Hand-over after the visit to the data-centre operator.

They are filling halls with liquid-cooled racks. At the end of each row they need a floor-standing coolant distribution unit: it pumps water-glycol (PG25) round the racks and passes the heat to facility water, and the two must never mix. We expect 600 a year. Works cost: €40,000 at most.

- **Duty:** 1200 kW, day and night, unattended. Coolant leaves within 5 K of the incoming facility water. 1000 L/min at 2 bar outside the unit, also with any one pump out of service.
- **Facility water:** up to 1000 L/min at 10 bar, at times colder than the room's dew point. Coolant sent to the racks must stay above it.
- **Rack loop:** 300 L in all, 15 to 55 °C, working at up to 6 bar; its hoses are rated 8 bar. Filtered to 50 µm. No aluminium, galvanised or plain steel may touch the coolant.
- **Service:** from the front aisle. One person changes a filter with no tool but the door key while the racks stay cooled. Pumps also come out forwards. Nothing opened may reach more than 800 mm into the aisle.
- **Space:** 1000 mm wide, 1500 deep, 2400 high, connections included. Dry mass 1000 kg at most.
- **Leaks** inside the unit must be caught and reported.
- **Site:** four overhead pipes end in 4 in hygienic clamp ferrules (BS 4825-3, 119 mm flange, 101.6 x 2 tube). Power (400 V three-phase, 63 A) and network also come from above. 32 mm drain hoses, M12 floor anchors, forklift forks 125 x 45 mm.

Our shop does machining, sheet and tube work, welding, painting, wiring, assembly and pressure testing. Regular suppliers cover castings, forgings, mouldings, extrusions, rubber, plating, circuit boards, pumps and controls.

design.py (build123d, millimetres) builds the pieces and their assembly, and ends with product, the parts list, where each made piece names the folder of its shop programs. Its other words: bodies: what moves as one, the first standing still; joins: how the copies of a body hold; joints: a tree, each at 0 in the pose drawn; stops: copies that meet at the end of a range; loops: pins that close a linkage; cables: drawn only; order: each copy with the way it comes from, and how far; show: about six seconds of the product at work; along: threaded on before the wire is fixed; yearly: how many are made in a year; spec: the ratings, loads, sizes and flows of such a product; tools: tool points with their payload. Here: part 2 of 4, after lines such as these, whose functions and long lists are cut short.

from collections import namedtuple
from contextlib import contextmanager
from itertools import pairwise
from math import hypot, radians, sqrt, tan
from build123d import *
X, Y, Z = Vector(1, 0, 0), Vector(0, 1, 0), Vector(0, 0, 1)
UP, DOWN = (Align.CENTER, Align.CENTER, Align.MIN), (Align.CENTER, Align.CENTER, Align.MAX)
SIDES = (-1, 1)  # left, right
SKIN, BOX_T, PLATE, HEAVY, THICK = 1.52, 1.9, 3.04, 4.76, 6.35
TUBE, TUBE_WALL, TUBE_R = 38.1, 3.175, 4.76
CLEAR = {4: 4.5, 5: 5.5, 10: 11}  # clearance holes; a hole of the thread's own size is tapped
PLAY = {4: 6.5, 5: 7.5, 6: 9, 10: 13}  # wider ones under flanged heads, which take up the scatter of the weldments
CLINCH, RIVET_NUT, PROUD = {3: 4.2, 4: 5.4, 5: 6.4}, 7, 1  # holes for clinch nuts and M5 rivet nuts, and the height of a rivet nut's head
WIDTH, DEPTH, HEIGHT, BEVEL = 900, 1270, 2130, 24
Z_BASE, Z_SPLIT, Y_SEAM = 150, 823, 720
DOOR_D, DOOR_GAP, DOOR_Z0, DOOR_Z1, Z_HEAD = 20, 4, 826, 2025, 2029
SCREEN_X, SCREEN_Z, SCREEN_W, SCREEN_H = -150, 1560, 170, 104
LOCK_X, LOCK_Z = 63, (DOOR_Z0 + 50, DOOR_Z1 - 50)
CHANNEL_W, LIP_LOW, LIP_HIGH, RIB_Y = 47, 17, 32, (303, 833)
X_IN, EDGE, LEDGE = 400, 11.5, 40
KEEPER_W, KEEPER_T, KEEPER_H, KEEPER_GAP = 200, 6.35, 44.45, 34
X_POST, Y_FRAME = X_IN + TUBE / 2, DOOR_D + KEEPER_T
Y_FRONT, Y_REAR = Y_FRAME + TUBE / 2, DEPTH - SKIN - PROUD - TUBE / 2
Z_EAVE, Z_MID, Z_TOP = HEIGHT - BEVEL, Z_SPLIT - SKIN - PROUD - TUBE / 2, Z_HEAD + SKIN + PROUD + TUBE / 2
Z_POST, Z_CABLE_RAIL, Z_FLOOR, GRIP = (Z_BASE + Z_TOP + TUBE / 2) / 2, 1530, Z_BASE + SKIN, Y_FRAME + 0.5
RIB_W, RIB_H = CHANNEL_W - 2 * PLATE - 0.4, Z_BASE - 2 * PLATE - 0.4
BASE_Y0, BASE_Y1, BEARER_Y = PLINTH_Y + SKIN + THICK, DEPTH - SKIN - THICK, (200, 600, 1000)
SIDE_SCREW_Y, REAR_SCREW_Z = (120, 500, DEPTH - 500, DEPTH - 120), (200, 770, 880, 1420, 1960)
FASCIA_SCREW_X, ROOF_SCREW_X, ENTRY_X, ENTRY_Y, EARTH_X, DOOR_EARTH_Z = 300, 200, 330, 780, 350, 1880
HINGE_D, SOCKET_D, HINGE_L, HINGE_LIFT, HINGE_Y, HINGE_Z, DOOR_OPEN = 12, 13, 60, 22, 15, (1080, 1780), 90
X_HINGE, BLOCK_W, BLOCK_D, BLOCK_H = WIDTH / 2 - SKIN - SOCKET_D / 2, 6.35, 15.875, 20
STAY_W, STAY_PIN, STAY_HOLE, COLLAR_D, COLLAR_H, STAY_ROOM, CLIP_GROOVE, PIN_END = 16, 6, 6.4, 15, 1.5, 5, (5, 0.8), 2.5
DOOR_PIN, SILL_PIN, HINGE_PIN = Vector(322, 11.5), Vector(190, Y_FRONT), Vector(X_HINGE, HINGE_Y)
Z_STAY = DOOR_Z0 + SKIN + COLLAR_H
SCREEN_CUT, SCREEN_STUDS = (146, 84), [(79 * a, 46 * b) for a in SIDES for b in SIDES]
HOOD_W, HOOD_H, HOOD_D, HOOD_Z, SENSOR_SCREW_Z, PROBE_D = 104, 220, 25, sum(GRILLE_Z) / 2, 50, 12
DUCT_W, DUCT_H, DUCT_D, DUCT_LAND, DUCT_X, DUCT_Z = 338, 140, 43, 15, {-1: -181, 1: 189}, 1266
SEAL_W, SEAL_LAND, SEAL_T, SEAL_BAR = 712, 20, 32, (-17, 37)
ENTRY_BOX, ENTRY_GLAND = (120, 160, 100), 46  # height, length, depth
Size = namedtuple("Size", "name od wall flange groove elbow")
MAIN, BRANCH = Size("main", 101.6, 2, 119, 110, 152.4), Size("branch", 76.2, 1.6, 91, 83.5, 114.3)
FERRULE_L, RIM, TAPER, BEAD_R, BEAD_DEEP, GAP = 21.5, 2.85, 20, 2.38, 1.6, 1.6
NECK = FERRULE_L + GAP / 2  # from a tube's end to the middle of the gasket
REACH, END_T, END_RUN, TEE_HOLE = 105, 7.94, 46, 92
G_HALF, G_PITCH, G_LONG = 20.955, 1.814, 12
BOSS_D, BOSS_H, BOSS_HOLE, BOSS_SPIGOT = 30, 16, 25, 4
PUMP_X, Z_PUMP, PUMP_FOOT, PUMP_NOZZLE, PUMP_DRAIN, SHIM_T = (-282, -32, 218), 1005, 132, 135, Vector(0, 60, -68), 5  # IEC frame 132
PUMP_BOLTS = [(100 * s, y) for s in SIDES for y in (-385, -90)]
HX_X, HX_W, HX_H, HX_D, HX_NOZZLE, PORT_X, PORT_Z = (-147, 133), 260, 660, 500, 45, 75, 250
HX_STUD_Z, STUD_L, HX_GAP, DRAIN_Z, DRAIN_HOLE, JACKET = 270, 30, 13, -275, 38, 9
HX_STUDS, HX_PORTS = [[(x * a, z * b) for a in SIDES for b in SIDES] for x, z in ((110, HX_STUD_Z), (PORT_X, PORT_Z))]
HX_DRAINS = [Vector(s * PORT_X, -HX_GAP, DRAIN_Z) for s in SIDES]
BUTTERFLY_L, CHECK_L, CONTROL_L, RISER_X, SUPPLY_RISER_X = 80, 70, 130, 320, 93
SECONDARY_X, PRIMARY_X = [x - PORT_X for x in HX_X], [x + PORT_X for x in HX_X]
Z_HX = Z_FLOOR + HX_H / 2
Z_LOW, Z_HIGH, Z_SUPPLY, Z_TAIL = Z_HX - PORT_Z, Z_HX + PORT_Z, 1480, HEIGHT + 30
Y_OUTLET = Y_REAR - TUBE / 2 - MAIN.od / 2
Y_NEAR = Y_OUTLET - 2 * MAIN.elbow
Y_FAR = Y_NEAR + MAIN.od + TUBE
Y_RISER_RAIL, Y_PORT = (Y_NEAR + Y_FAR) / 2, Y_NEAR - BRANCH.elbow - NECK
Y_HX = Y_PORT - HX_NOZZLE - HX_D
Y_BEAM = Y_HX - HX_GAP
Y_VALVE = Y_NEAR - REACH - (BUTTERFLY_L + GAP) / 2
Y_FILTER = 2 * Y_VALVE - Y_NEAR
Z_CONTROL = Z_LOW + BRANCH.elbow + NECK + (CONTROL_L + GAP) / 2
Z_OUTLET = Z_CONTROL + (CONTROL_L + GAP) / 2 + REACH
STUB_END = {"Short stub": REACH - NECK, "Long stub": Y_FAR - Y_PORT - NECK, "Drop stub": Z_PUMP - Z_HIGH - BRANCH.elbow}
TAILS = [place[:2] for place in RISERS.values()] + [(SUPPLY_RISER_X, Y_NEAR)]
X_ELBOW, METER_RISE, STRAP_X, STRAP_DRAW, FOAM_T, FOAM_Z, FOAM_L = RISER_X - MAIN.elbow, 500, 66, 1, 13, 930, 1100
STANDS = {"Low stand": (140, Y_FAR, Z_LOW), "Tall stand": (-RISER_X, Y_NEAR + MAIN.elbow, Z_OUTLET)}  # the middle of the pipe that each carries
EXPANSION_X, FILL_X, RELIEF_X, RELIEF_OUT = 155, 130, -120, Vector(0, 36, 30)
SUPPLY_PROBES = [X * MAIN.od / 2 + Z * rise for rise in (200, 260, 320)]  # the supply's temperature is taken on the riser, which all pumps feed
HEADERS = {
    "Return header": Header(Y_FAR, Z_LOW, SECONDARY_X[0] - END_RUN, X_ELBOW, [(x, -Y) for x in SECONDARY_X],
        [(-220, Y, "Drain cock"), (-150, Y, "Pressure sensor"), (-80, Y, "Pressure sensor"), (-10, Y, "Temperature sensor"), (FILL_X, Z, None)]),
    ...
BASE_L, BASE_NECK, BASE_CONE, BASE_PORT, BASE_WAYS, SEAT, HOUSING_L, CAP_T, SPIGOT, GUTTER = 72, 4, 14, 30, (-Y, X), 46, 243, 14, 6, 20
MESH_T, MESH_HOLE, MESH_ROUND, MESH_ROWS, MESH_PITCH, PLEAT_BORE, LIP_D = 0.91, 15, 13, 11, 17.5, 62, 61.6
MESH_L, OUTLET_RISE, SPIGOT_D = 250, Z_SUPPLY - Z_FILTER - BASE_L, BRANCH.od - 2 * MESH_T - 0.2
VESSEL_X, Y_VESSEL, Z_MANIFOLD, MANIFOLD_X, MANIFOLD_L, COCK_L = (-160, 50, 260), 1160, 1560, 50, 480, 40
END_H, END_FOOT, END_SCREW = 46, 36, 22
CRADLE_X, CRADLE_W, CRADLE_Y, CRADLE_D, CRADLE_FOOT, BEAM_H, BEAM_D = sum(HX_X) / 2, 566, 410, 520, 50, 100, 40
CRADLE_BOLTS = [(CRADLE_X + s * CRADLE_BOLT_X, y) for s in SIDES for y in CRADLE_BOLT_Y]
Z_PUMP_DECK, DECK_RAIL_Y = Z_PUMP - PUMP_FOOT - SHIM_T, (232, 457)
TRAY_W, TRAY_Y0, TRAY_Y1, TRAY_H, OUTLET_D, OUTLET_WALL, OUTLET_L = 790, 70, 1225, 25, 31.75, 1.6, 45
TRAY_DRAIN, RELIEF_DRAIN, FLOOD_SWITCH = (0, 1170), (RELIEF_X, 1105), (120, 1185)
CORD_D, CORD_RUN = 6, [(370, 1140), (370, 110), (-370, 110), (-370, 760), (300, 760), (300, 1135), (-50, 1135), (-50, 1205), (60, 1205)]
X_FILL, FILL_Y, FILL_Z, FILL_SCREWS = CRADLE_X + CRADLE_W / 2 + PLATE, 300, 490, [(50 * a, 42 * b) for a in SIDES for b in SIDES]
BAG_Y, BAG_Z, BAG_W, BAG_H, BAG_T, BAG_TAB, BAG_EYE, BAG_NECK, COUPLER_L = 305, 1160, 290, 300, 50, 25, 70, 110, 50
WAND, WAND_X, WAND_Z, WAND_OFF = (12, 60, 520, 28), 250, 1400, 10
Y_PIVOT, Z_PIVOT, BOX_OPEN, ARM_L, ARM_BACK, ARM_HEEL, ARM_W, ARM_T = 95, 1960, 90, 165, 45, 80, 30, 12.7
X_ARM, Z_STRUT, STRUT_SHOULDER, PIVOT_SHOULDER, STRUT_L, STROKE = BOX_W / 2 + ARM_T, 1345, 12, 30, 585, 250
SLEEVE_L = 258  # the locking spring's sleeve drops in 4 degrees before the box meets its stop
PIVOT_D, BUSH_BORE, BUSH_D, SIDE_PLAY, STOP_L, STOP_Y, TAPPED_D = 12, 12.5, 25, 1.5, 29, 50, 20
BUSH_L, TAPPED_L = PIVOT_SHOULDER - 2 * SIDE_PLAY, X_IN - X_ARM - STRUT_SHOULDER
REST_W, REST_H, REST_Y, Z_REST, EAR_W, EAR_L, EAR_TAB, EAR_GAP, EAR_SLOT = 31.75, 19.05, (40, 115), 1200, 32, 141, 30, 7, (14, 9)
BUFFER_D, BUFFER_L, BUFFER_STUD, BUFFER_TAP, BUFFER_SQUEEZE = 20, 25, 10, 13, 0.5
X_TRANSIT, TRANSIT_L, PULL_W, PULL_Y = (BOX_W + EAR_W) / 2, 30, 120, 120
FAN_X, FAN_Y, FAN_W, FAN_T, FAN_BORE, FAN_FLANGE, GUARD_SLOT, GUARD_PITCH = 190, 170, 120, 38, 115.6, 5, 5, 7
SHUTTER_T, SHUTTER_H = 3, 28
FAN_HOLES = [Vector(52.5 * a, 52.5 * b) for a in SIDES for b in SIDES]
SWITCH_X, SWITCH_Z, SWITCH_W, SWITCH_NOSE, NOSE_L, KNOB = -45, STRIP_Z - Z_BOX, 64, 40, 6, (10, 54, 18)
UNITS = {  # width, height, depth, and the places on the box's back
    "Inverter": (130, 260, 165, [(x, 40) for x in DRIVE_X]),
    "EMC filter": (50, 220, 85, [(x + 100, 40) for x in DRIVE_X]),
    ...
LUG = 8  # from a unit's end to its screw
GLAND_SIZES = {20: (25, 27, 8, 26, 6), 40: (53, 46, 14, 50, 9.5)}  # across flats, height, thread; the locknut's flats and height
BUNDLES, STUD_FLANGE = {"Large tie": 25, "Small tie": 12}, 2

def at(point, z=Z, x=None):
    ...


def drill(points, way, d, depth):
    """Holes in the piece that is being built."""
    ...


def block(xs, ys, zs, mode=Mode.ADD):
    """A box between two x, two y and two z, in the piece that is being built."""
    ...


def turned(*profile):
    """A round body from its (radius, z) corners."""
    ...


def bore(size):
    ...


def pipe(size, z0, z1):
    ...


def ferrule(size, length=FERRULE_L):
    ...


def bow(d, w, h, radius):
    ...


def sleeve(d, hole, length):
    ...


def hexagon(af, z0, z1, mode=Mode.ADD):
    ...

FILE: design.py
def make_e_clip():
    with BuildPart() as clip:
        add(sleeve(11, CLIP_GROOVE[0], 0.7))
        block((0, 6), (-2.05, 2.05), (0, 1), Mode.SUBTRACT)
    return clip.part

def make_shoulder_screw(shoulder, length, d, thread, head, high):
    with BuildPart() as screw:
        add(turned((0, -thread), (d / 2, -thread), (d / 2, 0), (shoulder / 2 - 0.02, 0), (shoulder / 2 - 0.02, length), (head / 2, length), (head / 2, length + high), (0, length + high)))
        hexagon(shoulder / 2, length + high / 2, length + high, Mode.SUBTRACT)
    return screw.part


def make_transit_screw():
    return turned((0, -TRANSIT_L), (2, -TRANSIT_L), (3, 1 - TRANSIT_L), (3, 0), (6, 0), (6, 10), (12, 10), (12, 15), (0, 15))


def make_buffer():  # catches the box if it is let go on its way down; drawn free
    return turned((0, -BUFFER_STUD), (3, -BUFFER_STUD), (3, 0), (BUFFER_D / 2, 0), (BUFFER_D / 2, BUFFER_L), (0, BUFFER_L))


def make_box_handle():
    with BuildPart() as handle:
        add(bow(10, PULL_W, 40, 15))
        drill([(s * PULL_W / 2, 0, 0) for s in SIDES], Z, 5, 12)
    return handle.part


def make_stud():
    return turned((0, 0), (7, 0), (7, STUD_FLANGE), (3, STUD_FLANGE), (3, 16), (0, 16))


def tie_middle(name):
    """The bundle runs along y, beside the stud."""
    return Vector(BUNDLES[name] / 2 + 6.5, 0, BUNDLES[name] / 2 + 1.3)


def make_tie(name):
    with BuildPart() as tie:
        add(sleeve(12, 6, 14))
        with Locations(at(tie_middle(name) - Y * 2.5, Y)):
            add(sleeve(BUNDLES[name] + 2.6, BUNDLES[name], 5))
    return tie.part


def make_wand_clip():  # springs open for the wand
    t, d = 1.2, WAND[0]
    with BuildPart() as clip:
        with BuildSketch(Plane.XZ):
            for w, h in (24, t), (t, WAND_OFF):
                Rectangle(w, h, align=(Align.CENTER, Align.MIN))
            with Locations((0, WAND_OFF)):
                Circle(d / 2 + t)
                Circle(d / 2, mode=Mode.SUBTRACT)
                Rectangle(d - 2, d, align=(Align.CENTER, Align.MIN), mode=Mode.SUBTRACT)
        extrude(amount=8, both=True)
    return clip.part


def make_ring_terminal():
    with BuildPart() as ring:
        add(sleeve(12, 6.4, 1))
        block((4, 12), (-2.5, 2.5), (0, 1))
        with Locations(at((11, 0, 3), X)):
            Cylinder(3.3, 14, align=UP)
        drill([(25, 0, 3)], -X, 5.1, 9)
    return ring.part


def make_hinge_pin():
    return turned((0, -HINGE_L / 2), (3, -HINGE_L / 2), (HINGE_D / 2, 3 - HINGE_L / 2), (HINGE_D / 2, 0), (3.5, 0), (3.5, HINGE_LIFT - 1), (2.5, HINGE_LIFT), (0, HINGE_LIFT))


def make_hinge_socket():
    return turned((3.6, 0), (SOCKET_D / 2, 0), (SOCKET_D / 2, HINGE_L / 2 - 3), (3, HINGE_L / 2), (0, HINGE_L / 2), (0, HINGE_LIFT + 1), (3.6, HINGE_LIFT + 1))


def make_lock_housing():
    with BuildPart() as housing:
        Cylinder(11, GRIP - 0.2, align=DOWN)
        Box(20, 20, 60, mode=Mode.INTERSECT)
        add(turned((0, 0), (14, 0), (14, 2), (11, 4.5), (0, 4.5)))
        drill([Z * 5], -Z, 14.1, 40)
    return housing.part


def make_lock_spindle():  # for an 8 mm triangle key
    with BuildPart() as spindle:
        with Locations(-Z * 3):
            Cylinder(7, GRIP - 3, align=DOWN)
        with BuildSketch(Plane.XY.offset(-3)):
            RegularPolygon(5, 3)
        extrude(amount=6.5)
        block((-4, 4), (-4, 4), (-GRIP, -GRIP - 2.8))  # drives the cam
        drill([-Z * (GRIP + 3)], Z, 6, 13)
    return spindle.part


def make_lock_cam():
    with BuildPart() as cam:
        with BuildSketch():
            SlotCenterPoint((18, 0), (0, 0), 18)
            Rectangle(8.1, 8.1, mode=Mode.SUBTRACT)
        extrude(amount=3)
        chamfer(cam.faces().sort_by(Axis.Z)[0].outer_wire().edges(), 1.5)  # leads it in behind the keeper
    return cam.part


def make_touchscreen():
    with BuildPart() as screen:
        Box(SCREEN_W, SCREEN_H, 4, align=UP)
        fillet(screen.edges().filter_by(Axis.Z), 3)
        Box(*SCREEN_CUT, 28, align=DOWN)
        block((-76, 76), (-44, 44), (3, 4), Mode.SUBTRACT)
        block((-31, -10), (-SCREEN_H / 2 - 4, -SCREEN_H / 2), (0, 3))  # service port's flap
        with Locations(*SCREEN_STUDS):
            Cylinder(2, 9, align=DOWN)
    return screen.part


def make_display():
    with BuildPart() as glass:
        block((-76, 76), (-44, 44), (3, 4))
    return glass.part


def make_lamp():
    return turned((0, -16), (8, -16), (8, 0), (10, 0), (10, 2), (6, 4), (0, 4.5))


def make_room_sensor():
    with BuildPart() as sensor:
        Box(60, 80, 18, align=UP)
        Box(16, 2 * (SENSOR_SCREW_Z + LUG), 3, align=UP)
        Cylinder(PROBE_D / 2, 18, align=DOWN)
        drill([(0, s * SENSOR_SCREW_Z, 0) for s in SIDES], Z, CLEAR[4], 3)
    return sensor.part


def make_gland(d):  # body, seal and dome nut are drawn as one, and a seal's several holes as one
    r, (af, high, thread, *_) = d / 2, GLAND_SIZES[d]
    with BuildPart() as gland:
        add(turned((0, -thread), (r, -thread), (r, 0), (af / 2 - 1, 0), (af / 2 - 1, 0.75 * high), (r - 2, high), (0, high)))
        hexagon(af, 0, high / 4)
        drill([Z * high], -Z, d / 2 + 2, 2 * high)
    return gland.part


def make_fan_frame():
    """It blows toward -z."""
    with BuildPart() as frame:
        with BuildSketch(Plane.XY, Plane.XY.offset(FAN_T - FAN_FLANGE)):
            RectangleRounded(FAN_W, FAN_W, 6)
        extrude(amount=FAN_FLANGE)
        Cylinder(FAN_W / 2 - 0.2, FAN_T, align=UP)
        drill([(0, 0, 0)], Z, FAN_BORE, FAN_T)
        drill(FAN_HOLES, Z, 4.3, FAN_T)
        Cylinder(27, 4.5, align=UP)
        for turn in 0, 90:
            Box(FAN_BORE + 1, 4.6, 4.5, rotation=(0, 0, turn), align=UP)
    return frame.part

def make_fan_rotor():  # flat blades
    with BuildPart() as rotor:
        with Locations(Z * 21):
            Cylinder(27, 32.2)
            with PolarLocations(39, 5):
                Box(30, 36, 1.5, rotation=(40, 0, 0))
    return rotor.part


def make_strut_rod(locking=False):
    with BuildPart() as rod:
        Cylinder(8, 10)
        with Locations(at((0, 0, 0), X)):
            add(turned((0, 6), (4, 6), (4, 307), (0, 307)))
            if locking:  # with the box raised, this sleeve springs aside under the cylinder's end; it is drawn fixed
                add(turned((0, 14), (12, 14), (12, SLEEVE_L), (9.5, SLEEVE_L), (9.5, 17), (0, 17)))
        Cylinder(4.05, 10, mode=Mode.SUBTRACT)
    return rod.part


def make_strut_tube():
    with BuildPart() as tube:
        Cylinder(8, 10)
        with Locations(at((0, 0, 0), X)):
            add(turned((0, 6), (4.5, 6), (4.5, 20), (9, 20), (9, 312), (4.1, 312), (4.1, 26), (0, 26)))
        Cylinder(4.05, 10, mode=Mode.SUBTRACT)
    return tube.part


def make_unit(name):
    """A case on z = 0, with a lug at each end and a step for its terminals."""
    w, h, d, _ = UNITS[name]
    with BuildPart() as unit:
        Box(w, h, d, align=UP)
        Box(min(w, 30), h + 4 * LUG, 3, align=UP)
        drill([(0, s * (h / 2 + LUG), 0) for s in SIDES], Z, CLEAR[4], 3)
        if name != "Disconnect":
            with Locations(*[(0, s * h / 2, d) for s in SIDES]):
                Box(w - 8, 30, d / 2, mode=Mode.SUBTRACT)
        if name == "Inverter":  # keypad
            block((-35, 35), (20, 90), (d, d + 4))
        if name == "Disconnect":  # its nose, with the eye for a padlock
            with Locations(Z * d):
                Cylinder(SWITCH_NOSE / 2, NOSE_L, align=UP)
            block((6, 18), (-9, -5.5), (d + NOSE_L, d + NOSE_L + KNOB[2]))
            drill([(12, 0, d + NOSE_L + KNOB[2] / 2)], -Y, 7, 10)
            drill([Z * (d + NOSE_L)], -Z, 8.1, 20)
    return unit.part


def make_disconnect_knob():  # drawn at OFF, where its hole lines up with the padlock's eye
    with BuildPart() as knob:
        Cylinder(4, 19, align=DOWN)
        Box(*KNOB, align=UP)
        drill([(-KNOB[0], 12, KNOB[2] / 2)], X, 7, 2 * KNOB[0])
    return knob.part


def make_entry_box():
    """The site's cable comes in from +x and ends on its terminals; the flexible cord leaves by the gland on -x."""
    w, h, d = ENTRY_BOX
    with BuildPart() as case:
        Box(w, h, d, align=UP)
        Box(30, h + 8 * LUG, 3, align=UP)
        drill([(0, s * (h / 2 + 2 * LUG), 0) for s in SIDES], Z, PLAY[6], 3)
        with Locations(at((-w / 2, 0, X_IN - TAPPED_L - ENTRY_X), -X)):
            Cylinder(25, ENTRY_GLAND, align=UP)
    return case.part


def make_shutter():  # its slats are drawn lifted by the air; they fall shut over a stopped fan
    with BuildPart() as shutter:
        with BuildSketch():
            RectangleRounded(FAN_W, FAN_W, 6)
        extrude(amount=SHUTTER_T)
        Cylinder(FAN_W / 2 - 0.2, SHUTTER_H, align=UP)
        drill([(0, 0, 0)], Z, FAN_BORE, SHUTTER_H)
        drill(FAN_HOLES, Z, CLEAR[4], SHUTTER_T)
        for y in -36, -12, 12, 36:
            half = sqrt((FAN_BORE / 2 + 1) ** 2 - y ** 2)
            block((-half, half), (y - 0.5, y + 0.5), (4, SHUTTER_H))
    return shutter.part


def make_duct_seal():  # drawn free; 30 N on a door's edge presses its duct in by a quarter, and the bar shuts the gap between the doors
    with BuildPart() as seal:
        with BuildSketch():
            Rectangle(SEAL_W, DUCT_H)
            Rectangle(SEAL_W - 2 * SEAL_LAND, DUCT_H - 2 * SEAL_LAND, mode=Mode.SUBTRACT)
        extrude(amount=SEAL_T)
        block(SEAL_BAR, (-DUCT_H / 2, DUCT_H / 2), (0, SEAL_T))
    return seal.part


# Bought: fluid parts


def make_gasket(size):  # drawn as moulded, 2 thick; the clamp squeezes it to the gap
    with BuildPart() as gasket:
        add(turned((bore(size) / 2, -1), (size.flange / 2, -1), (size.flange / 2, 1), (bore(size) / 2, 1)))
        with Locations(*[Z * s * (GAP / 2 + BEAD_DEEP - BEAD_R) for s in SIDES]):
            Torus(size.groove / 2, BEAD_R - 0.05)
    return gasket.part


def v_band(size):
    r, root = size.flange / 2, GAP / 2 + RIM
    half = [(r + 1, root - tan(radians(TAPER))), (r - 5.5, root + 5.5 * tan(radians(TAPER))), (r - 5.5, 8.5), (r + 5, 8.5)]
    return turned(*half, *[(a, -b) for a, b in half[::-1]])


def make_clamp(size):
    """One of the two like halves, on +x: its bolt runs through the other's ear and nut. Bolt and nut are drawn as part of it."""
    r = size.flange / 2
    with BuildPart() as clamp:
        add(v_band(size))
        split(bisect_by=Plane.YZ.offset(1.5))
        for s in SIDES:
            block((1.5, 11), (s * (r + 2), s * (r + 16)), (-8.5, 8.5))
            with Locations(at((11, s * (r + 10), 0), X)):
                Cylinder(5.5, 6, align=UP)
        with Locations(at((11, r + 10, 0), -X)):
            Cylinder(3.1, 30, align=UP)
        drill([(0, -r - 10, 0)], X, 6.6, 20)
    return clamp.part


def make_cap_clamp(nut):
    """One half, on +x. Its knuckle lies at one end, and at the other the swing bolt with its captive wing nut, or the lug that this draws."""
    r, end = MAIN.flange / 2, 1 if nut else -1
    with BuildPart() as clamp:
        add(v_band(MAIN))
        split(bisect_by=Plane.YZ.offset(1.5))
        block((1.5, 11), (end * (r + 2), end * (r + 18)), (-8.5, 8.5))
        block((1.5, 11), (-end * (r + 2), -end * (r + 14)), (0, end * 8.5))
        with Locations((0, -end * (r + 12), end * 4.25)):
            Cylinder(6.5, 8.5)
        if nut:
            with Locations(at((11, r + 11, 0), -X)):
                Cylinder(4, 24, align=UP)
            block((11, 35), (r + 7, r + 15), (-20, 20))
        else:
            block((0, 11), (-r - 6.8, -r - 18), (-4.2, 4.2), Mode.SUBTRACT)
    return clamp.part


def make_elbow(size):
    """It starts at the origin along +z and turns toward +x."""
    with BuildPart() as elbow:
        with BuildSketch():
            Circle(size.od / 2)
            Circle(bore(size) / 2, mode=Mode.SUBTRACT)
        revolve(axis=Axis(X * size.elbow, Y), revolution_arc=90)
    return elbow.part


def make_strap():  # its feet stand off the rail, so that the screws draw it onto the pipe
    r, foot = MAIN.od / 2, PROUD + STRAP_DRAW
    with BuildPart() as strap:
        with BuildSketch():
            with Locations((0, r)):
                Circle(r + 3)
            with Locations((0, foot)):
                Rectangle(2 * r + 6, r - foot, align=(Align.CENTER, Align.MIN))
                Rectangle(2 * STRAP_X + 22, 3, align=(Align.CENTER, Align.MIN))
            with Locations((0, r)):
                Circle(r, mode=Mode.SUBTRACT)
            Rectangle(2 * r, 2 * r, mode=Mode.SUBTRACT)
        extrude(amount=12.5, both=True)
        drill([(s * STRAP_X, foot, 0) for s in SIDES], Y, PLAY[5], 3)
    return strap.part


def make_stand(name):  # its pad is screwed up to the pipe once the joints are tight; it is drawn as one
    h = STANDS[name][2] - MAIN.od / 2 - Z_FLOOR
    return turned((0, 0), (35, 0), (35, 4), (12, 4), (12, h - 14), (8, h - 14), (8, h - 6), (25, h - 6), (25, h), (0, h))


def make_shim():
    with BuildPart() as shim:
        Box(28, 35, SHIM_T, align=UP)
        with BuildSketch():
            SlotCenterPoint((0, 15), (0, 0), CLEAR[10])
        extrude(amount=SHIM_T, mode=Mode.SUBTRACT)
    return shim.part


def valve_body(length, d, middle):
    """A body along z with a 3 in ferrule at each end."""
    with BuildPart() as body:
        add([at(s * Z * length / 2, s * Z) * ferrule(BRANCH, (length - middle) / 2) for s in SIDES])
        add(pipe(Size("", d, (d - bore(BRANCH)) / 2, 0, 0, 0), -middle / 2, middle / 2))
    return body.part


def make_check_valve():
    return valve_body(CHECK_L, 90, 24)


def make_butterfly_body():
    with BuildPart() as body:
        add(valve_body(BUTTERFLY_L, 116, 30))
        with Locations(at(X * 50, X)):
            Cylinder(13, 25, align=UP)
        with Locations(at(X * 75, X)):
            Cylinder(24, 4, align=UP)  # notch plate
        drill([-X * 45], X, 10.1, 130)
    return body.part


def make_butterfly_disc():  # open: disc and lever lie along the pipe
    with BuildPart() as vane:
        Sphere(bore(BRANCH) / 2 - 0.05)
        Box(80, 8, 80, mode=Mode.INTERSECT)
        with Locations(at(-X * 44, X)):
            Cylinder(5, 125, align=UP)
        block((79, 89), (-10, 10), (-14, 115))
    return vane.part


def make_control_body():
    with BuildPart() as body:
        add(valve_body(CONTROL_L, 112, 84))
        add(sleeve(bore(BRANCH) + 1, 60, 84).moved(Location(-Z * 42)))
        Sphere(48.05, mode=Mode.SUBTRACT)
        with Locations(at(X * 50, X)):
            Cylinder(16, 25, align=UP)
        drill([(0, 0, 0)], X, 12.1, 75)
    return body.part


def make_control_ball():
    with BuildPart() as ball:
        Sphere(48)
        with Locations(at((0, 0, 0), X)):
            Cylinder(6, 142, align=UP)
        Cylinder(30, 100, mode=Mode.SUBTRACT)
        block((141, 149), (-7, 7), (-12, 45))  # override handle
    return ball.part


def make_actuator():
    with BuildPart() as actuator:
        block((75, 140), (-44, 44), (-110, 45))
        fillet(actuator.edges().filter_by(Axis.X), 14)
        drill([X * 75], X, 12.1, 65)
    return actuator.part


def make_exchanger():
    """Its front lies on y = 0."""
    with BuildPart() as pack:
        with BuildSketch(Plane.XZ):
            RectangleRounded(HX_W, HX_H, 35)
        extrude(amount=-HX_D)
        for k in range(12):  # the two loops take turns
            with BuildSketch(Plane.XZ.offset(-16 - 40 * k)):
                RectangleRounded(HX_W - 24, HX_H - 24, 25)
                with Locations(*[p for p in HX_PORTS if p[0] * SIDES[k % 2] > 0]):
                    Circle(bore(BRANCH) / 2 + 8, mode=Mode.SUBTRACT)
            extrude(amount=-28, mode=Mode.SUBTRACT)
        drill([(x, 16, z) for x, z in HX_PORTS], Y, bore(BRANCH), HX_D)
        with Locations(*[at(p, Y) for p in HX_DRAINS]):  # each side drains at its lowest point
            Cylinder(BOSS_D / 2, HX_GAP, align=UP)
        drill(HX_DRAINS, Y, G_HALF, HX_GAP + 16)
        add([at((x, HX_D + HX_NOZZLE - GAP / 2, z), Y) * ferrule(BRANCH, HX_NOZZLE - GAP / 2) for x, z in HX_PORTS])
        with Locations(*[at((x, 0, z), -Y) for x, z in HX_STUDS]):
            Cylinder(5, STUD_L, align=UP)
    return pack.part


def make_jacket():  # open underneath, where the exchanger stands in the tray
    with BuildPart() as jacket:
        with BuildSketch(Plane.XZ.offset(JACKET)):
            RectangleRounded(HX_W + 2 * JACKET, HX_H + 2 * JACKET, 35 + JACKET)
        extrude(amount=-HX_D - 2 * JACKET)
        with BuildSketch(Plane.XZ):
            RectangleRounded(HX_W, HX_H, 35)
        extrude(amount=-HX_D, mode=Mode.SUBTRACT)
        split(bisect_by=Plane.XY.offset(1 - HX_H / 2))
        drill([(x, 0, z) for x, z in HX_STUDS], -Y, 26, JACKET)
        drill(HX_DRAINS, Y, BOSS_D, HX_GAP)
        drill([(x, HX_D, z) for x, z in HX_PORTS], Y, BRANCH.od, JACKET)
    return jacket.part


def make_pump_casing():
    """Suction toward +y, discharge upward."""
    with BuildPart() as casing:
        with Locations(at((0, 0, 0), Y)):
            add(turned((12.1, -60), (86, -60), (86, 60), (bore(BRANCH) / 2, 60), (bore(BRANCH) / 2, 50), (80, 50), (80, -50), (12.1, -50)))
        with Locations(Z * 72):
            Cylinder(BRANCH.od / 2, 20, align=UP)
        drill([(0, 0, 0)], Z, bore(BRANCH), 100)
        drill([PUMP_DRAIN], -Y, G_HALF, G_LONG)
        add([at(Y * (REACH - GAP / 2), Y) * ferrule(BRANCH, REACH - GAP / 2 - 60), at(Z * (PUMP_NOZZLE - GAP / 2)) * ferrule(BRANCH, PUMP_NOZZLE - GAP / 2 - 92)])
    return casing.part


def make_pump_motor():
    with BuildPart() as motor:
        with BuildSketch(Plane.XZ.offset(130)):  # finned stator
            Circle(88)
            with PolarLocations(92, 24):
                Rectangle(20, 4)
        extrude(amount=280)
        with BuildSketch(Plane.XZ.offset(410)):  # fan cowl
            RectangleRounded(226, 226, 80)
        extrude(amount=86)
        with Locations(at(-Y * 130, Y)):  # lantern
            Cylinder(75, 70, align=UP)
        block((-60, 60), (-340, -220), (80, 150))  # terminal box
        with Locations(at((0, -185, 116), Y)):  # lifting eye
            add(sleeve(54, 30, 12))
        block((-60, 60), (-370, -140), (-60, 12 - PUMP_FOOT))
        block((-114, 114), (-400, -75), (-PUMP_FOOT, 12 - PUMP_FOOT))
        drill([(x, y, -PUMP_FOOT) for x, y in PUMP_BOLTS], Z, PLAY[10], 12)
        drill([-Y * 492], Y, 196, 82)  # the air leaves between the fins
        drill([-Y * 410], Y, 24.2, 350)
        with BuildSketch(Plane.XZ.offset(492)):  # grille
            for r in range(24, 100, 14):
                with PolarLocations(r, r // 2):
                    Circle(4)
        extrude(amount=4, mode=Mode.SUBTRACT)
    return motor.part


def make_pump_rotor():
    with BuildPart() as rotor:
        with Locations(at((0, 0, 0), Y)):
            add(turned((0, -470), (30, -470), (30, -440), (12, -440), (12, -40), (72, -40), (72, -34), (0, -34)))
        for y, blade, r, long in (-475, 60, 58, 40), (-34, 46, 48, 24):  # cooling fan, impeller
            with BuildSketch(Plane.XZ.offset(-y)):
                with PolarLocations(r, 7):
                    Rectangle(blade, 3, rotation=0 if y < -99 else 25)
            extrude(amount=-long)
    return rotor.part


FITTINGS = {  # the outside of each over its hexagon, as (radius, height)
    "Pressure sensor": [(11, 10), (11, 55), (7, 55), (7, 75)],
    "Temperature sensor": [(8, 10), (8, 40), (6, 40), (6, 58)],
    "Level sensor": [(9, 10), (9, 32), (5, 40)],
    "Flow meter": [(9, 10), (9, 40), (24, 40), (24, 90)],
    "Air vent": [(18, 14), (18, 50), (5, 54), (5, 62)],
    "Relief valve": [(17, 12), (17, 45), (12, 45), (12, 62), (16, 62), (16, 80)],
    "Drain cock": [(13, 10), (13, 36), (6, 36), (6, 56)],
    "Vessel": [(12, 10), (12, 16), (66, 30), (95, 66), (95, 178), (97, 181), (95, 184), (95, 296), (66, 332), (25, 342), (25, 354)]}
PROBES = {"Temperature sensor": (3, 60), "Level sensor": (5, 30), "Flow meter": (4, 35)}  # radius and length of what stands in the flow


def make_fitting(name):
    outside = FITTINGS[name]
    with BuildPart() as fitting:
        add(turned((0, -G_LONG), (G_HALF / 2, -G_LONG), (G_HALF / 2, 10), *outside, (0, outside[-1][1])))
        hexagon(27, 0, 10)
        if name in PROBES:
            Cylinder(*PROBES[name], align=DOWN)
        if name == "Drain cock":  # its handle lies across: shut
            block((12, 22), (-13, 13), (21, 27))
        if name == "Relief valve":  # discharge
            with Locations(at(RELIEF_OUT, Y)):
                Cylinder(14, RELIEF_OUT.Y, align=DOWN)
            drill([RELIEF_OUT], -Y, G_HALF, G_LONG + 1)
        if name == "Vessel":  # the wet side of the membrane
            drill([-Z * G_LONG], Z, 12, 60)
            drill([Z * 45], Z, 150, 90)
    return fitting.part


def make_vessel_cock():  # three-way, set to the vessel
    with BuildPart() as cock:
        Cylinder(G_HALF / 2, G_LONG, align=DOWN)
        hexagon(27, 0, COCK_L)
        block((-4, 4), (-26, -13), (6, 32))
        drill([Z * COCK_L], -Z, G_HALF, G_LONG + 1)
        drill([Z * COCK_L], -Z, 12, COCK_L + G_LONG)
    return cock.part


def make_fill_pump():
    with BuildPart() as pump:
        Box(120, 100, 4, align=UP)
        drill(FILL_SCREWS, Z, CLEAR[5], 4)
        with Locations(at((-70, 0, 34), X)):
            Cylinder(31, 100, align=UP)
        block((30, 80), (-34, 34), (4, 68))
        drill([(80, 0, 34)], -X, G_HALF, G_LONG + 1)
        drill([(52, 34, 34)], -Y, G_HALF, G_LONG + 1)
    return pump.part


def make_bag():
    """It hangs toward -y from its eyes, with the filler on top and the outlet below."""
    with BuildPart() as bag:
        block((-BAG_W / 2, BAG_W / 2), (-BAG_TAB - BAG_H, -BAG_TAB), (0, BAG_T))
        fillet(bag.edges(), 10)
        block((-90, 90), (-BAG_TAB - 20, 15), (0, 2))
        with Locations(at((BAG_NECK, -BAG_TAB, BAG_T / 2), Y)):
            Cylinder(14, 22, align=UP)
        drill([(s * BAG_EYE, 0, 0) for s in SIDES], Z, PLAY[6], 2)
        drill([BAG_OUTLET], Y, G_HALF, G_LONG + 1)
    return bag.part


def make_coupler():  # both halves, mated; the hose's half also takes the wand
    return turned((4, -G_LONG), (G_HALF / 2, -G_LONG), (G_HALF / 2, 0), (13, 0), (13, 14), (16, 14), (16, 30), (14, 30), (14, COUPLER_L),
                  (G_HALF / 2, COUPLER_L), (G_HALF / 2, COUPLER_L - G_LONG - 1), (4, COUPLER_L - G_LONG - 1))


def make_wand():  # stowed: the dip tube, and its hose with the coupler's nipple
    with BuildPart() as wand:
        add(bow(*WAND))
        with Locations(X * WAND[1] / 2):
            Cylinder(8, 40, align=UP)
    return wand.part


def make_flood_switch():
    return turned((0, 0), (22, 0), (22, 2), (4, 2), (4, 4), (14, 4), (14, 18), (4, 18), (4, 30), (7, 30), (7, 42), (0, 42))


def make_leak_cord():
    with BuildPart() as cord:
        with BuildLine():
            FilletPolyline(*CORD_RUN, radius=30)
        with BuildSketch(Plane(CORD_RUN[0], z_dir=Y)):
            Circle(CORD_D / 2)
        sweep()
    return cord.part


RELIEF_SEAT = Vector(RELIEF_X, Y_NEAR, Z_SUPPLY + MAIN.od / 2 + BOSS_H) + RELIEF_OUT
BAG_OUTLET, BAG_SEAT = Vector(BAG_NECK, -BAG_TAB - BAG_H, BAG_T / 2), Vector(X_IN - STUD_FLANGE - BAG_T / 2, BAG_Y - BAG_NECK, BAG_Z - BAG_TAB - BAG_H)
HOSES = {  # each end's seat and the way that it faces, then the corners of its run
    "Expansion hose": ((EXPANSION_X, Y_NEAR, Z_PUMP + MAIN.od / 2 + BOSS_H), Z, (EXPANSION_X, Y_VESSEL, Z_MANIFOLD - TUBE / 2 - BOSS_H), -Z,
                       [(EXPANSION_X, Y_NEAR, 1200), (EXPANSION_X, Y_VESSEL, 1400)]),
    "Fill hose": ((FILL_X, Y_FAR, Z_LOW + MAIN.od / 2 + BOSS_H), Z, (X_FILL + 34, FILL_Y + 80, FILL_Z), Y, [(FILL_X, Y_FAR, FILL_Z), (X_FILL + 34, 900, FILL_Z)]),
    "Bag hose": (tuple(BAG_SEAT - Z * COUPLER_L), -Z, (X_FILL + 34, FILL_Y + 52, FILL_Z + 34), Z, [(BAG_SEAT.X, BAG_SEAT.Y, 690), (X_FILL + 34, FILL_Y + 52, 620)]),
    "Relief hose": (tuple(RELIEF_SEAT), Y, (*RELIEF_DRAIN, Z_FLOOR + BOSS_H), Z, [(*RELIEF_DRAIN, RELIEF_SEAT.Z)])}  # through the floor, to the site's drain


def hose_ends(name):
    """The seats of its fittings, from the first, and the ways that they face."""
    a, way_a, b, way_b, _ = HOSES[name]
    return [(Vector(p) - a, way) for p, way in ((a, way_a), (b, way_b))]


def make_hose(name):
    a, way_a, b, way_b, run = HOSES[name]
    start, end = way_a * 30, Vector(b) - a + way_b * 30
    with BuildPart() as hose:
        with BuildLine():
            FilletPolyline(start, *[Vector(p) - a for p in run], end, radius=75)
        with BuildSketch(Plane(start, z_dir=way_a)):
            Circle(9)
            Circle(6, mode=Mode.SUBTRACT)
        sweep()
        add([at(p, way) * turned((6, -G_LONG), (G_HALF / 2, -G_LONG), (G_HALF / 2, 0), (13, 0), (13, 10), (11, 10), (11, 30), (6, 30)) for p, way in hose_ends(name)])
    return hose.part


def make_o_ring():
    with BuildPart() as ring:
        Torus(39.5, 1.5)
    return ring.part


def make_mesh():
    length, deep = MESH_L - SPIGOT - PLATE, (SPIGOT_D - PLEAT_BORE) / 2
    with BuildPart() as mesh:
        with Locations((0, 0, 0), (0, 0, length - 3)):
            add(sleeve(SPIGOT_D, PLEAT_BORE, 3))
        with PolarLocations((PLEAT_BORE + deep) / 2, 14):
            Box(deep - 0.4, 1, length, align=UP)
    return mesh.part


def make_insulation():
    return sleeve(MAIN.od + 2 * FOAM_T, MAIN.od, FOAM_L)


def make_header_insulation():
    h = HEADERS["Inlet header"]
    with BuildPart() as foam:
        for wall, mode in (FOAM_T, Mode.ADD), (0, Mode.SUBTRACT):
            with Locations(at(X * h.x0, X)):
                Cylinder(MAIN.od / 2 + wall, h.x1 + END_T - h.x0 + wall / 3, align=UP, mode=mode)
            with Locations(*[at(X * x, way) for x, way in h.branches]):
                Cylinder(BRANCH.od / 2 + wall, STUB_END["Long stub"], align=UP, mode=mode)
        for x, way, _ in h.ports:
            drill([X * x], way, BOSS_D + 1, MAIN.od)
    return foam.part

# The copies: where each stands, what it is joined to, and the order in which they go together

PLACES, BODIES, JOINS, ORDER = {}, {"frame": []}, [], []
current_body = ["frame"]


def place(piece, point, z=Z, x=None, body=None, **joins):
    """One copy. Joins are given as weld=[copies], press=[copies] and so on."""
    PLACES.setdefault(piece, []).append(at(point, z, x))
    name = f"{piece}-{len(PLACES[piece])}"
    BODIES.setdefault(body or current_body[0], []).append(name)
    JOINS.extend([name, other, how] for how, others in joins.items() for other in others)
    return name


def step(copies, path, **more):
    """A path is the moves that take the copies from their place outward, or a word for what has no straight way in."""
    moves = [path] if isinstance(path, Vector) else path
    ORDER.append({"put": copies, **({"in_place": path} if isinstance(path, str) else {"path": [list(m) for m in moves]} if moves else {}), **more})


def put(piece, point, z=Z, x=None, path=None, **more):
    name = place(piece, point, z, x, **more)
    step([name], z * 100 if path is None else path)
    return name


def put_all(piece, points, z=Z, x=None, path=None, **more):
    names = [place(piece, p, z, x, **more) for p in points]
    step(names, z * 40 if path is None else path)
    return names


@contextmanager
def group(name, path, body="frame"):
    """What is put inside is built aside, and then goes in as one."""
    before, outer, current_body[0] = ORDER[:], current_body[0], body
    ORDER.clear()
    yield
    ORDER[:], current_body[0] = before + [{"group": name, "steps": ORDER[:]}], outer
    step(["@" + name], path)


FRONT, REAR, ABOVE, HAND = -Y * 1400, Y * 1400, Z * 2200, {-1: "left", 1: "right"}

# The base and the frame are one MIG weldment


def channel(side):
    with group(f"{HAND[side]} channel", X * 100 if side > 0 else []):
        name = put(f"{HAND[side].title()} channel", (side * X_IN, 0, 0), x=X, path=[])
        for y in RIB_Y[::-1]:
            put("Rib", (side * (X_IN + PLATE + RIB_W / 2), y, PLATE + RIB_H / 2), Y, X, FRONT, weld=[name])
        put_all("Clinch nut M5", [(side * X_POST, y, Z_BASE - PLATE) for y in SIDE_SCREW_Y], -Z, press=[name])
    return name


channels = [channel(-1)]
bearers = [put("Cross rail", (0, y, Z_BASE - PLATE - TUBE / 2), x=X, weld=channels[:1]) for y in BEARER_Y]
channels.append(channel(1))
JOINS += [[channels[1], bearer, "weld"] for bearer in bearers]
with group("deck", Z * 100):
    deck = put("Deck", (0, 0, Z_BASE), x=X, path=[], weld=bearers)
    put_all("Weld nut M10", [(x, y, Z_BASE - PLATE) for x, y in CRADLE_BOLTS], -Z, weld=[deck])
for y, way in (BASE_Y0 - THICK, -Y), (BASE_Y1, Y):
    put("Base end", (0, y, 0), x=X, path=way * 100, weld=[*channels, deck])
front_posts, rear_posts = [[put(piece, (s * X_POST, y, Z_POST), Y, Z, ABOVE, weld=[c]) for s, c in zip(SIDES, channels)]
                           for piece, y in (("Front post", Y_FRONT), ("Rear post", Y_REAR))]
mid_rails, top_rails = [[put("Side rail", (s * X_POST, (Y_FRONT + Y_REAR) / 2, z), way, Y, s * X * 100, weld=posts) for s, *posts in zip(SIDES, front_posts, rear_posts)]
                        for z, way in ((Z_MID, Z), (Z_TOP, -Z))]
*cable_rails, bag_rail = [put("Cable rail", (s * X_POST, (Y_FRONT + Y_REAR) / 2, z), Z, Y, s * X * 100, weld=[front_posts[s > 0], rear_posts[s > 0]])
                          for s, z in ((-1, Z_CABLE_RAIL), (1, Z_CABLE_RAIL), (1, BAG_Z))]
bag_eyes = [Vector(X_IN, BAG_Y + s * BAG_EYE, BAG_Z) for s in SIDES]
put_all("Bag stud", bag_eyes, -X, weld=[bag_rail])
entry_seats = [Vector(X_IN, ENTRY_Y + s * (ENTRY_BOX[1] / 2 + 2 * LUG), Z_TOP) for s in SIDES]
put_all("Tapped boss", entry_seats, -X, weld=top_rails[1:])
sill = put("Cross rail", (0, Y_FRONT, Z_MID), x=X, path=FRONT, weld=front_posts)
head_rail = put("Head rail", (0, Y_FRONT, Z_TOP), x=X, weld=front_posts)
riser_rail = put("Riser rail", (0, Y_RISER_RAIL, Z_TOP), x=X, weld=top_rails)
rear_rail = put("Rear rail", (0, Y_REAR, Z_TOP), x=X, weld=rear_posts)
vessel_rail = put("Cross rail", (0, Y_REAR, Z_MANIFOLD), x=X, path=REAR, weld=rear_posts)
MANIFOLD_SCREW_X = [MANIFOLD_X + s * (MANIFOLD_L / 2 + END_SCREW) for s in SIDES]
put_all("Tapped boss", [(x, Y_REAR - TUBE / 2, Z_MANIFOLD) for x in MANIFOLD_SCREW_X], -Y, weld=[vessel_rail])
for y, rail in (Y_FRONT, head_rail), (Y_RISER_RAIL, riser_rail):
    put_all("Roof pillar", [(s * ROOF_SCREW_X, y, HEIGHT - SKIN) for s in SIDES], weld=[rail])
for s, z, rail in zip(SIDES, LOCK_Z, (sill, head_rail)):
    put("Keeper", (0, DOOR_D + KEEPER_T / 2, z + s * (KEEPER_GAP + KEEPER_H / 2)), X, Y, FRONT, weld=[rail])
sill_pins, stop_blocks = {}, []
for s, post in zip(SIDES, front_posts):
    inward = [-s * X * 60, FRONT]
    for z in HINGE_Z:
        name = put("Hinge block", (s * (X_HINGE - HINGE_D / 2 - BLOCK_W / 2), Y_FRAME - BLOCK_D / 2, z - 5 - BLOCK_H / 2), x=X, path=FRONT, weld=[post])
        put("Hinge pin", (s * X_HINGE, HINGE_Y, z), path=FRONT, weld=[name])
    sill_pins[s] = put("Sill pin", (s * SILL_PIN.X, SILL_PIN.Y, Z_STAY), weld=[sill])
    bracket = put("Pivot bracket", (s * (X_IN - HEAVY / 2), Y_PIVOT, Z_PIVOT), X, Y, inward, weld=[post])
    put("Pivot bush", (s * (X_ARM + SIDE_PLAY), Y_PIVOT, Z_PIVOT), s * X, path=inward, weld=[bracket])
    stop_blocks.append(put("Stop block", (s * (X_IN - HEAVY - STOP_L / 2), STOP_Y, Z_PIVOT + (ARM_W + REST_H) / 2), X, Y, inward, weld=[bracket]))
    put("Tapped boss", (s * X_IN, Y_FRONT, Z_STRUT), -s * X, path=inward, weld=[post])
    put("Transit rest", (s * X_TRANSIT, 0, Z_REST + REST_H / 2), s * Z, s * X, inward, weld=[post])


def earth_stud(point, way, lead, on):
    """Gives the wire's end in the terminal, and the way that it leaves."""
    put("Earth stud", point, way, weld=[on])  # masked for coating
    for piece, height in ("Ring terminal", 0), ("Toothed washer", 1), ("Nut M6", 1.7):
        put(piece, Vector(point) + way * (STUD_FLANGE + height), way, lead)
    return Vector(point) + way * (STUD_FLANGE + 3) + lead * 17, lead * 20


def ties(piece, points, way, side, on):
    """Cable ties on weld studs. Gives the middle of the first one's bundle."""
    seats = [Vector(p) + way * STUD_FLANGE for p in points]
    for point, seat in zip(points, seats):
        put(piece, seat, way, side, press=[put("Tie stud", point, way, weld=[on])])
    return Plane(seats[0], side, way).from_local_coords(tie_middle(piece))


trunk = ties("Large tie", [(X_IN, y, Z_CABLE_RAIL) for y in (450, 780, 1110)], -X, -Z, cable_rails[1])
motor_trunk = ties("Large tie", [(-X_IN, 400, Z_CABLE_RAIL)], X, -Z, cable_rails[0])
drop = ties("Large tie", [(X_IN, Y_REAR, z) for z in (1400, 1050, 680)], -X, -Y, rear_posts[1])
overhead = ties("Small tie", [(-X_IN, 300, Z_TOP)], X, -Z, top_rails[0])
frame_earth = {s: earth_stud((s * EARTH_X, Y_FRONT + TUBE / 2, Z_TOP), Y, s * X, head_rail) for s in SIDES}
bond_earth = earth_stud((-270, Y_FRONT + TUBE / 2, Z_TOP), Y, Z, head_rail)


def rivet_nuts(tube, points, way):
    """They are set after coating. Gives the tops of their heads."""
    put_all("Rivet nut M5", points, way, crimp=[tube])  # upset behind the wall
    return [Vector(p) + way * PROUD for p in points]


for s, post, *rails in zip(SIDES, rear_posts, mid_rails, top_rails):
    rivet_nuts(post, [(s * X_POST, Y_REAR + TUBE / 2, z) for z in REAR_SCREW_Z], Y)
    for rail, z, way in zip(rails, (Z_MID, Z_TOP), (Z, -Z)):
        rivet_nuts(rail, [Vector(s * X_POST, y, z) + way * TUBE / 2 for y in SIDE_SCREW_Y], way)
rivet_nuts(head_rail, [(s * FASCIA_SCREW_X, Y_FRONT, Z_TOP - TUBE / 2) for s in SIDES], -Z)
strap_seats = {}
for x, y in TAILS:
    way = Y if y == Y_FAR else -Y
    strap_seats[x, y] = rivet_nuts(rear_rail if y == Y_OUTLET else riser_rail, [Vector(x + s * STRAP_X, y, Z_TOP) - way * MAIN.od / 2 for s in SIDES], way), way

# Tray, cradle and exchangers
Y_TRAY, OVER_RIM = (TRAY_Y0 + TRAY_Y1) / 2, [Z * 2 * TRAY_H, REAR]
with group("tray", OVER_RIM):  # welded tight all round
    tray = put("Drip tray", (0, Y_TRAY, Z_BASE), x=X, path=[])
    for s in SIDES:
        put("Tray end", (s * (TRAY_W - SKIN) / 2, Y_TRAY, Z_BASE + TRAY_H / 2), s * X, Y, weld=[tray])
    put("Boss", (*RELIEF_DRAIN, Z_FLOOR), weld=[tray])
    put_all("Drain outlet", [(*p, Z_BASE) for p in (TRAY_DRAIN, RELIEF_DRAIN)], -Z, weld=[tray])
with group("cradle", OVER_RIM):  # its feet are bedded in polyurethane sealant, which seals the bolts' holes in the tray
    sides = [put("Left cradle side", (CRADLE_X - CRADLE_W / 2, CRADLE_Y, Z_FLOOR), x=-X, path=[], glue=[tray])]
    beams = [put("Cradle beam", (CRADLE_X, Y_BEAM, Z_HX + z), x=-X, path=X * 100, weld=sides[:1]) for x, z in HX_STUDS[:2]]
    with group("right cradle side", X * 100):
        sides.append(put("Right cradle side", (CRADLE_X + CRADLE_W / 2, CRADLE_Y, Z_FLOOR), x=X, path=[], weld=beams, glue=[tray]))
        put_all("Clinch nut M5", [(X_FILL - PLATE, FILL_Y + a, FILL_Z + b) for a, b in FILL_SCREWS], -X, press=sides[1:])
    with group("pump deck", Z * 100):
        name = put("Pump deck", (PUMP_X[1], CRADLE_Y, Z_PUMP_DECK), x=X, path=[], weld=sides)
        pump_feet = [Vector(x + a, Y_FILTER + b, Z_PUMP_DECK) for x in PUMP_X for a, b in PUMP_BOLTS]
        put_all("Weld nut M10", [p - Z * HEAVY for p in pump_feet], -Z, weld=[name])
        put_all("Deck rail", [(PUMP_X[1], y, Z_PUMP_DECK - HEAVY - TUBE / 2) for y in DECK_RAIL_Y], x=X, path=-Z * 100, weld=[name, *sides])
put_all("Bolt M10x20", [(x, y, Z_FLOOR + PLATE) for x, y in CRADLE_BOLTS], path=[OVER_RIM[0], FRONT])
exchangers = []
for k, x in enumerate(HX_X, 1):  # the nuts behind the beams are set from the port faces, and take up the scatter of the pack's length
    with group(f"exchanger {k}", [Y * 300, Z * 16.5, Y * 210, Z * 15, REAR]):
        exchangers.append(put("Exchanger", (x, Y_HX, Z_HX), x=X, path=[]))
        put_all("Nut M10", [(x + a, Y_BEAM, Z_HX + b) for a, b in HX_STUDS], Y, path=-Y * 40)
        put("Exchanger jacket", (x, Y_HX, Z_HX), x=X, path="opened", glue=exchangers[-1:])
put_all("Nut M10", [(x + a, Y_BEAM - PLATE, Z_HX + b) for x in HX_X for a, b in HX_STUDS], -Y)
for name, (x, y, _) in STANDS.items():
    put(name, (x, y, Z_FLOOR), path=OVER_RIM, glue=[tray])
put("Leak cord", (0, 0, Z_FLOOR + CORD_D / 2), x=X, path="threaded", glue=[tray])


def weld_ferrule(size, joint, way, tube):
    """A ferrule that faces the way, up to the gasket at the joint."""
    return put(f"{size.name.title()} ferrule", Vector(joint) - way * GAP / 2, way, weld=[tube])


def weld_branch(piece, tube, point, way, along=X):
    stub = put(piece, point, way, along, weld=[tube])
    return stub if piece == "Drop stub" else weld_ferrule(BRANCH, Vector(point) + way * (STUB_END[piece] + NECK), way, stub)


def weld_elbow(size, start, way, turn, tube):
    """Gives the elbow, and the middle of its far end."""
    return put(f"{size.name.title()} elbow", start, way, turn, weld=[tube]), Vector(start) + (way + turn) * size.elbow


def weld_header(name, stubs, shut):
    """Gives the tube and the ends of its branches. The spool is tacked in a jig that has the faces of all its joints, and TIG welded there over an argon purge."""
    h = HEADERS[name]
    tube = put(name, (0, h.y, h.z), x=X, path=[])
    ends = [weld_branch(piece, tube, (x, h.y, h.z), way) for piece, (x, way) in zip(stubs, h.branches)]
    for s in shut:
        put("Header end", (h.x1 if s > 0 else h.x0, h.y, h.z), s * X, weld=[tube])
    for x, way, fitting in h.ports:
        weld_boss(tube, Vector(x, h.y, h.z) + way * MAIN.od / 2, way, fitting)
    return tube, ends


ports = [("Drain cock", Vector(x, Y_HX, Z_HX) + p, -Y) for x in HX_X for p in HX_DRAINS]  # fitting, seat, way


def weld_boss(tube, point, way, fitting=None):
    put("Boss", point, way, weld=[tube])
    if fitting:
        ports.append((fitting, Vector(point) + way * BOSS_H, way))


def gaskets(size, joints, way):
    put_all(f"{size.name.title()} gasket", joints, way, path=way * 10)


def clamps(size, joints, way, side, *ends, halves=()):
    """Both halves come from one side: the first is turned round to the back of the pipe."""
    for joint, *pair in zip(joints, *ends):
        turns = {"turn": {"at": list(Vector(joint)), "axis": list(way), "angle": 180}}, {}
        for s, half, turn in zip(SIDES, halves or [f"{size.name.title()} clamp"] * 2, turns):
            step([place(half, joint, way, s * side, clamp=pair)], side * 90, **turn)


def row(xs, y, z):
    return [Vector(x, y, z) for x in xs]


# Headers at the exchangers, nearest first
feet = {}
gaskets(BRANCH, [p for z in (Z_LOW, Z_HIGH) for p in row(SECONDARY_X + PRIMARY_X, Y_PORT, z)], Y)
with group("suction spool", REAR):
    tube, ends = weld_header("Suction header", ["Short stub"] * 3 + ["Drop stub"] * 2, SIDES)
    suction, drops = ends[:3], []
    for x, stub in zip(SECONDARY_X, ends[3:]):
        elbow, end = weld_elbow(BRANCH, (x, Y_NEAR, Z_HIGH + BRANCH.elbow), -Z, -Y, stub)
        drops.append(weld_ferrule(BRANCH, end - Y * NECK, -Y, elbow))
clamps(BRANCH, row(SECONDARY_X, Y_PORT, Z_HIGH), Y, Z, exchangers, drops)
controls = []
for k, (x, exchanger) in enumerate(zip(PRIMARY_X, exchangers), 1):
    below = Vector(x, Y_NEAR, Z_CONTROL - (CONTROL_L + GAP) / 2)
    with group(f"outlet bend {k}", [Y * 10, Z * 10, REAR]):
        elbow = put("Branch elbow", (x, Y_PORT + NECK, Z_LOW), Y, Z, [])
        ends = weld_ferrule(BRANCH, (x, Y_PORT, Z_LOW), -Y, elbow), weld_ferrule(BRANCH, below, Z, elbow)
    clamps(BRANCH, [(x, Y_PORT, Z_LOW)], Y, Z, [exchanger], ends[:1])
    gaskets(BRANCH, [below], Z)
    unit = [place(piece, (x, Y_NEAR, Z_CONTROL), Z, -X, body) for piece, body in (("Control valve", None), ("Actuator", None), ("Control ball", f"ball {k}"))]
    step(unit, [Z * 5, REAR])
    controls.append(unit[0])
    clamps(BRANCH, [below], Z, Y, ends[1:], unit[:1])
with group("inlet spool", REAR):
    tube, ends = weld_header("Inlet header", ["Long stub"] * 2, [1])
    elbow, end = weld_elbow(MAIN, (-X_ELBOW, Y_FAR, Z_HIGH), -X, Z, tube)
    cold = [tube, elbow]
    feet["Inlet riser"] = weld_ferrule(MAIN, end + Z * NECK, Z, elbow)
clamps(BRANCH, row(PRIMARY_X, Y_PORT, Z_HIGH), Y, Z, exchangers, ends)
gaskets(BRANCH, row(PRIMARY_X, Y_NEAR, Z_OUTLET - REACH), Z)
with group("outlet spool", [Z * 4, REAR]):
    tube, ends = weld_header("Outlet header", ["Short stub"] * 2, [1])
    elbow, end = weld_elbow(MAIN, (-X_ELBOW, Y_NEAR, Z_OUTLET), -X, Y, tube)
    elbow, end = weld_elbow(MAIN, end, Y, Z, elbow)
    feet["Outlet riser"] = weld_ferrule(MAIN, end + Z * NECK, Z, elbow)
clamps(BRANCH, row(PRIMARY_X, Y_NEAR, Z_OUTLET - REACH), Z, Y, controls, ends)
with group("return spool", REAR):
    tube, ends = weld_header("Return header", ["Long stub"] * 2, [-1])
    elbow, end = weld_elbow(MAIN, (X_ELBOW, Y_FAR, Z_LOW), X, Z, tube)
    feet["Return riser"] = weld_ferrule(MAIN, end + Z * NECK, Z, elbow)
clamps(BRANCH, row(SECONDARY_X, Y_PORT, Z_LOW), Y, Z, exchangers, ends)


def butterflies(name, z, path):
    """Gives the three bodies, which come in with their discs."""
    units = [[place(piece, (x, Y_VALVE, z), Y, Z, body) for piece, body in (("Butterfly valve", None), ("Butterfly disc", f"{name} {k}"))] for k, x in enumerate(PUMP_X, 1)]
    for unit in units:
        step(unit, path)
    return [unit[0] for unit in units]


def strap(tube, x, y):
    seats, way = strap_seats[x, y]
    put("Pipe strap", Vector(x, y, Z_TOP) - way * MAIN.od / 2, Z, way.cross(Z), way * 150, clamp=[tube])
    return [seat + way * (STRAP_DRAW + 3) for seat in seats], way


def screw_strap(points, way):
    put_all("Screw M5x20", points, way, path=way * 22)


# The three pump branches
Y_BEFORE, Y_AFTER, Z_DISCHARGE = Y_FILTER + REACH, Y_NEAR - REACH, Z_PUMP + PUMP_NOZZLE
gaskets(BRANCH, row(PUMP_X, Y_AFTER, Z_PUMP), -Y)
valves = butterflies("suction valve", Z_PUMP, FRONT)
clamps(BRANCH, row(PUMP_X, Y_AFTER, Z_PUMP), Y, -Z, suction, valves)
gaskets(BRANCH, row(PUMP_X, Y_BEFORE, Z_PUMP), -Y)
pumps = [[place(piece, p, Z, X, body) for piece, body in (("Pump casing", None), ("Pump motor", None), ("Pump rotor", f"rotor {k}"))]
         for k, p in enumerate(row(PUMP_X, Y_FILTER, Z_PUMP), 1)]
put_all("Shim", pump_feet, x=X)  # chosen to bring each pump in line with its valve; with them pulled, a pump drops off its gasket and slides out
for unit in pumps:
    step(unit, FRONT)
pumps = [unit[0] for unit in pumps]
for s in SIDES:  # once the pumps are in line with the pipes
    put_all("Bolt M10x35", [(x + a, Y_FILTER + b, Z_PUMP_DECK + SHIM_T + 12) for x in PUMP_X for a, b in PUMP_BOLTS if a * s > 0],
            path=[Z * 37, s * X * 16, Z * 300, -s * X * 60, FRONT])
clamps(BRANCH, row(PUMP_X, Y_BEFORE, Z_PUMP), Y, Z, valves, pumps)
put_all("Drain cock", [p + PUMP_DRAIN for p in row(PUMP_X, Y_FILTER, Z_PUMP)], Y, -Z, Y * 20)
gaskets(BRANCH, row(PUMP_X, Y_FILTER, Z_DISCHARGE), Z)
checks = put_all("Check valve", row(PUMP_X, Y_FILTER, Z_DISCHARGE + (CHECK_L + GAP) / 2), path=ABOVE)
clamps(BRANCH, row(PUMP_X, Y_FILTER, Z_DISCHARGE), Z, -Y, pumps, checks)
probe_feet = [Vector(SUPPLY_RISER_X, Y_NEAR, Z_SUPPLY) + p for p in SUPPLY_PROBES]
ports += [("Temperature sensor", p + X * BOSS_H, X) for p in probe_feet]
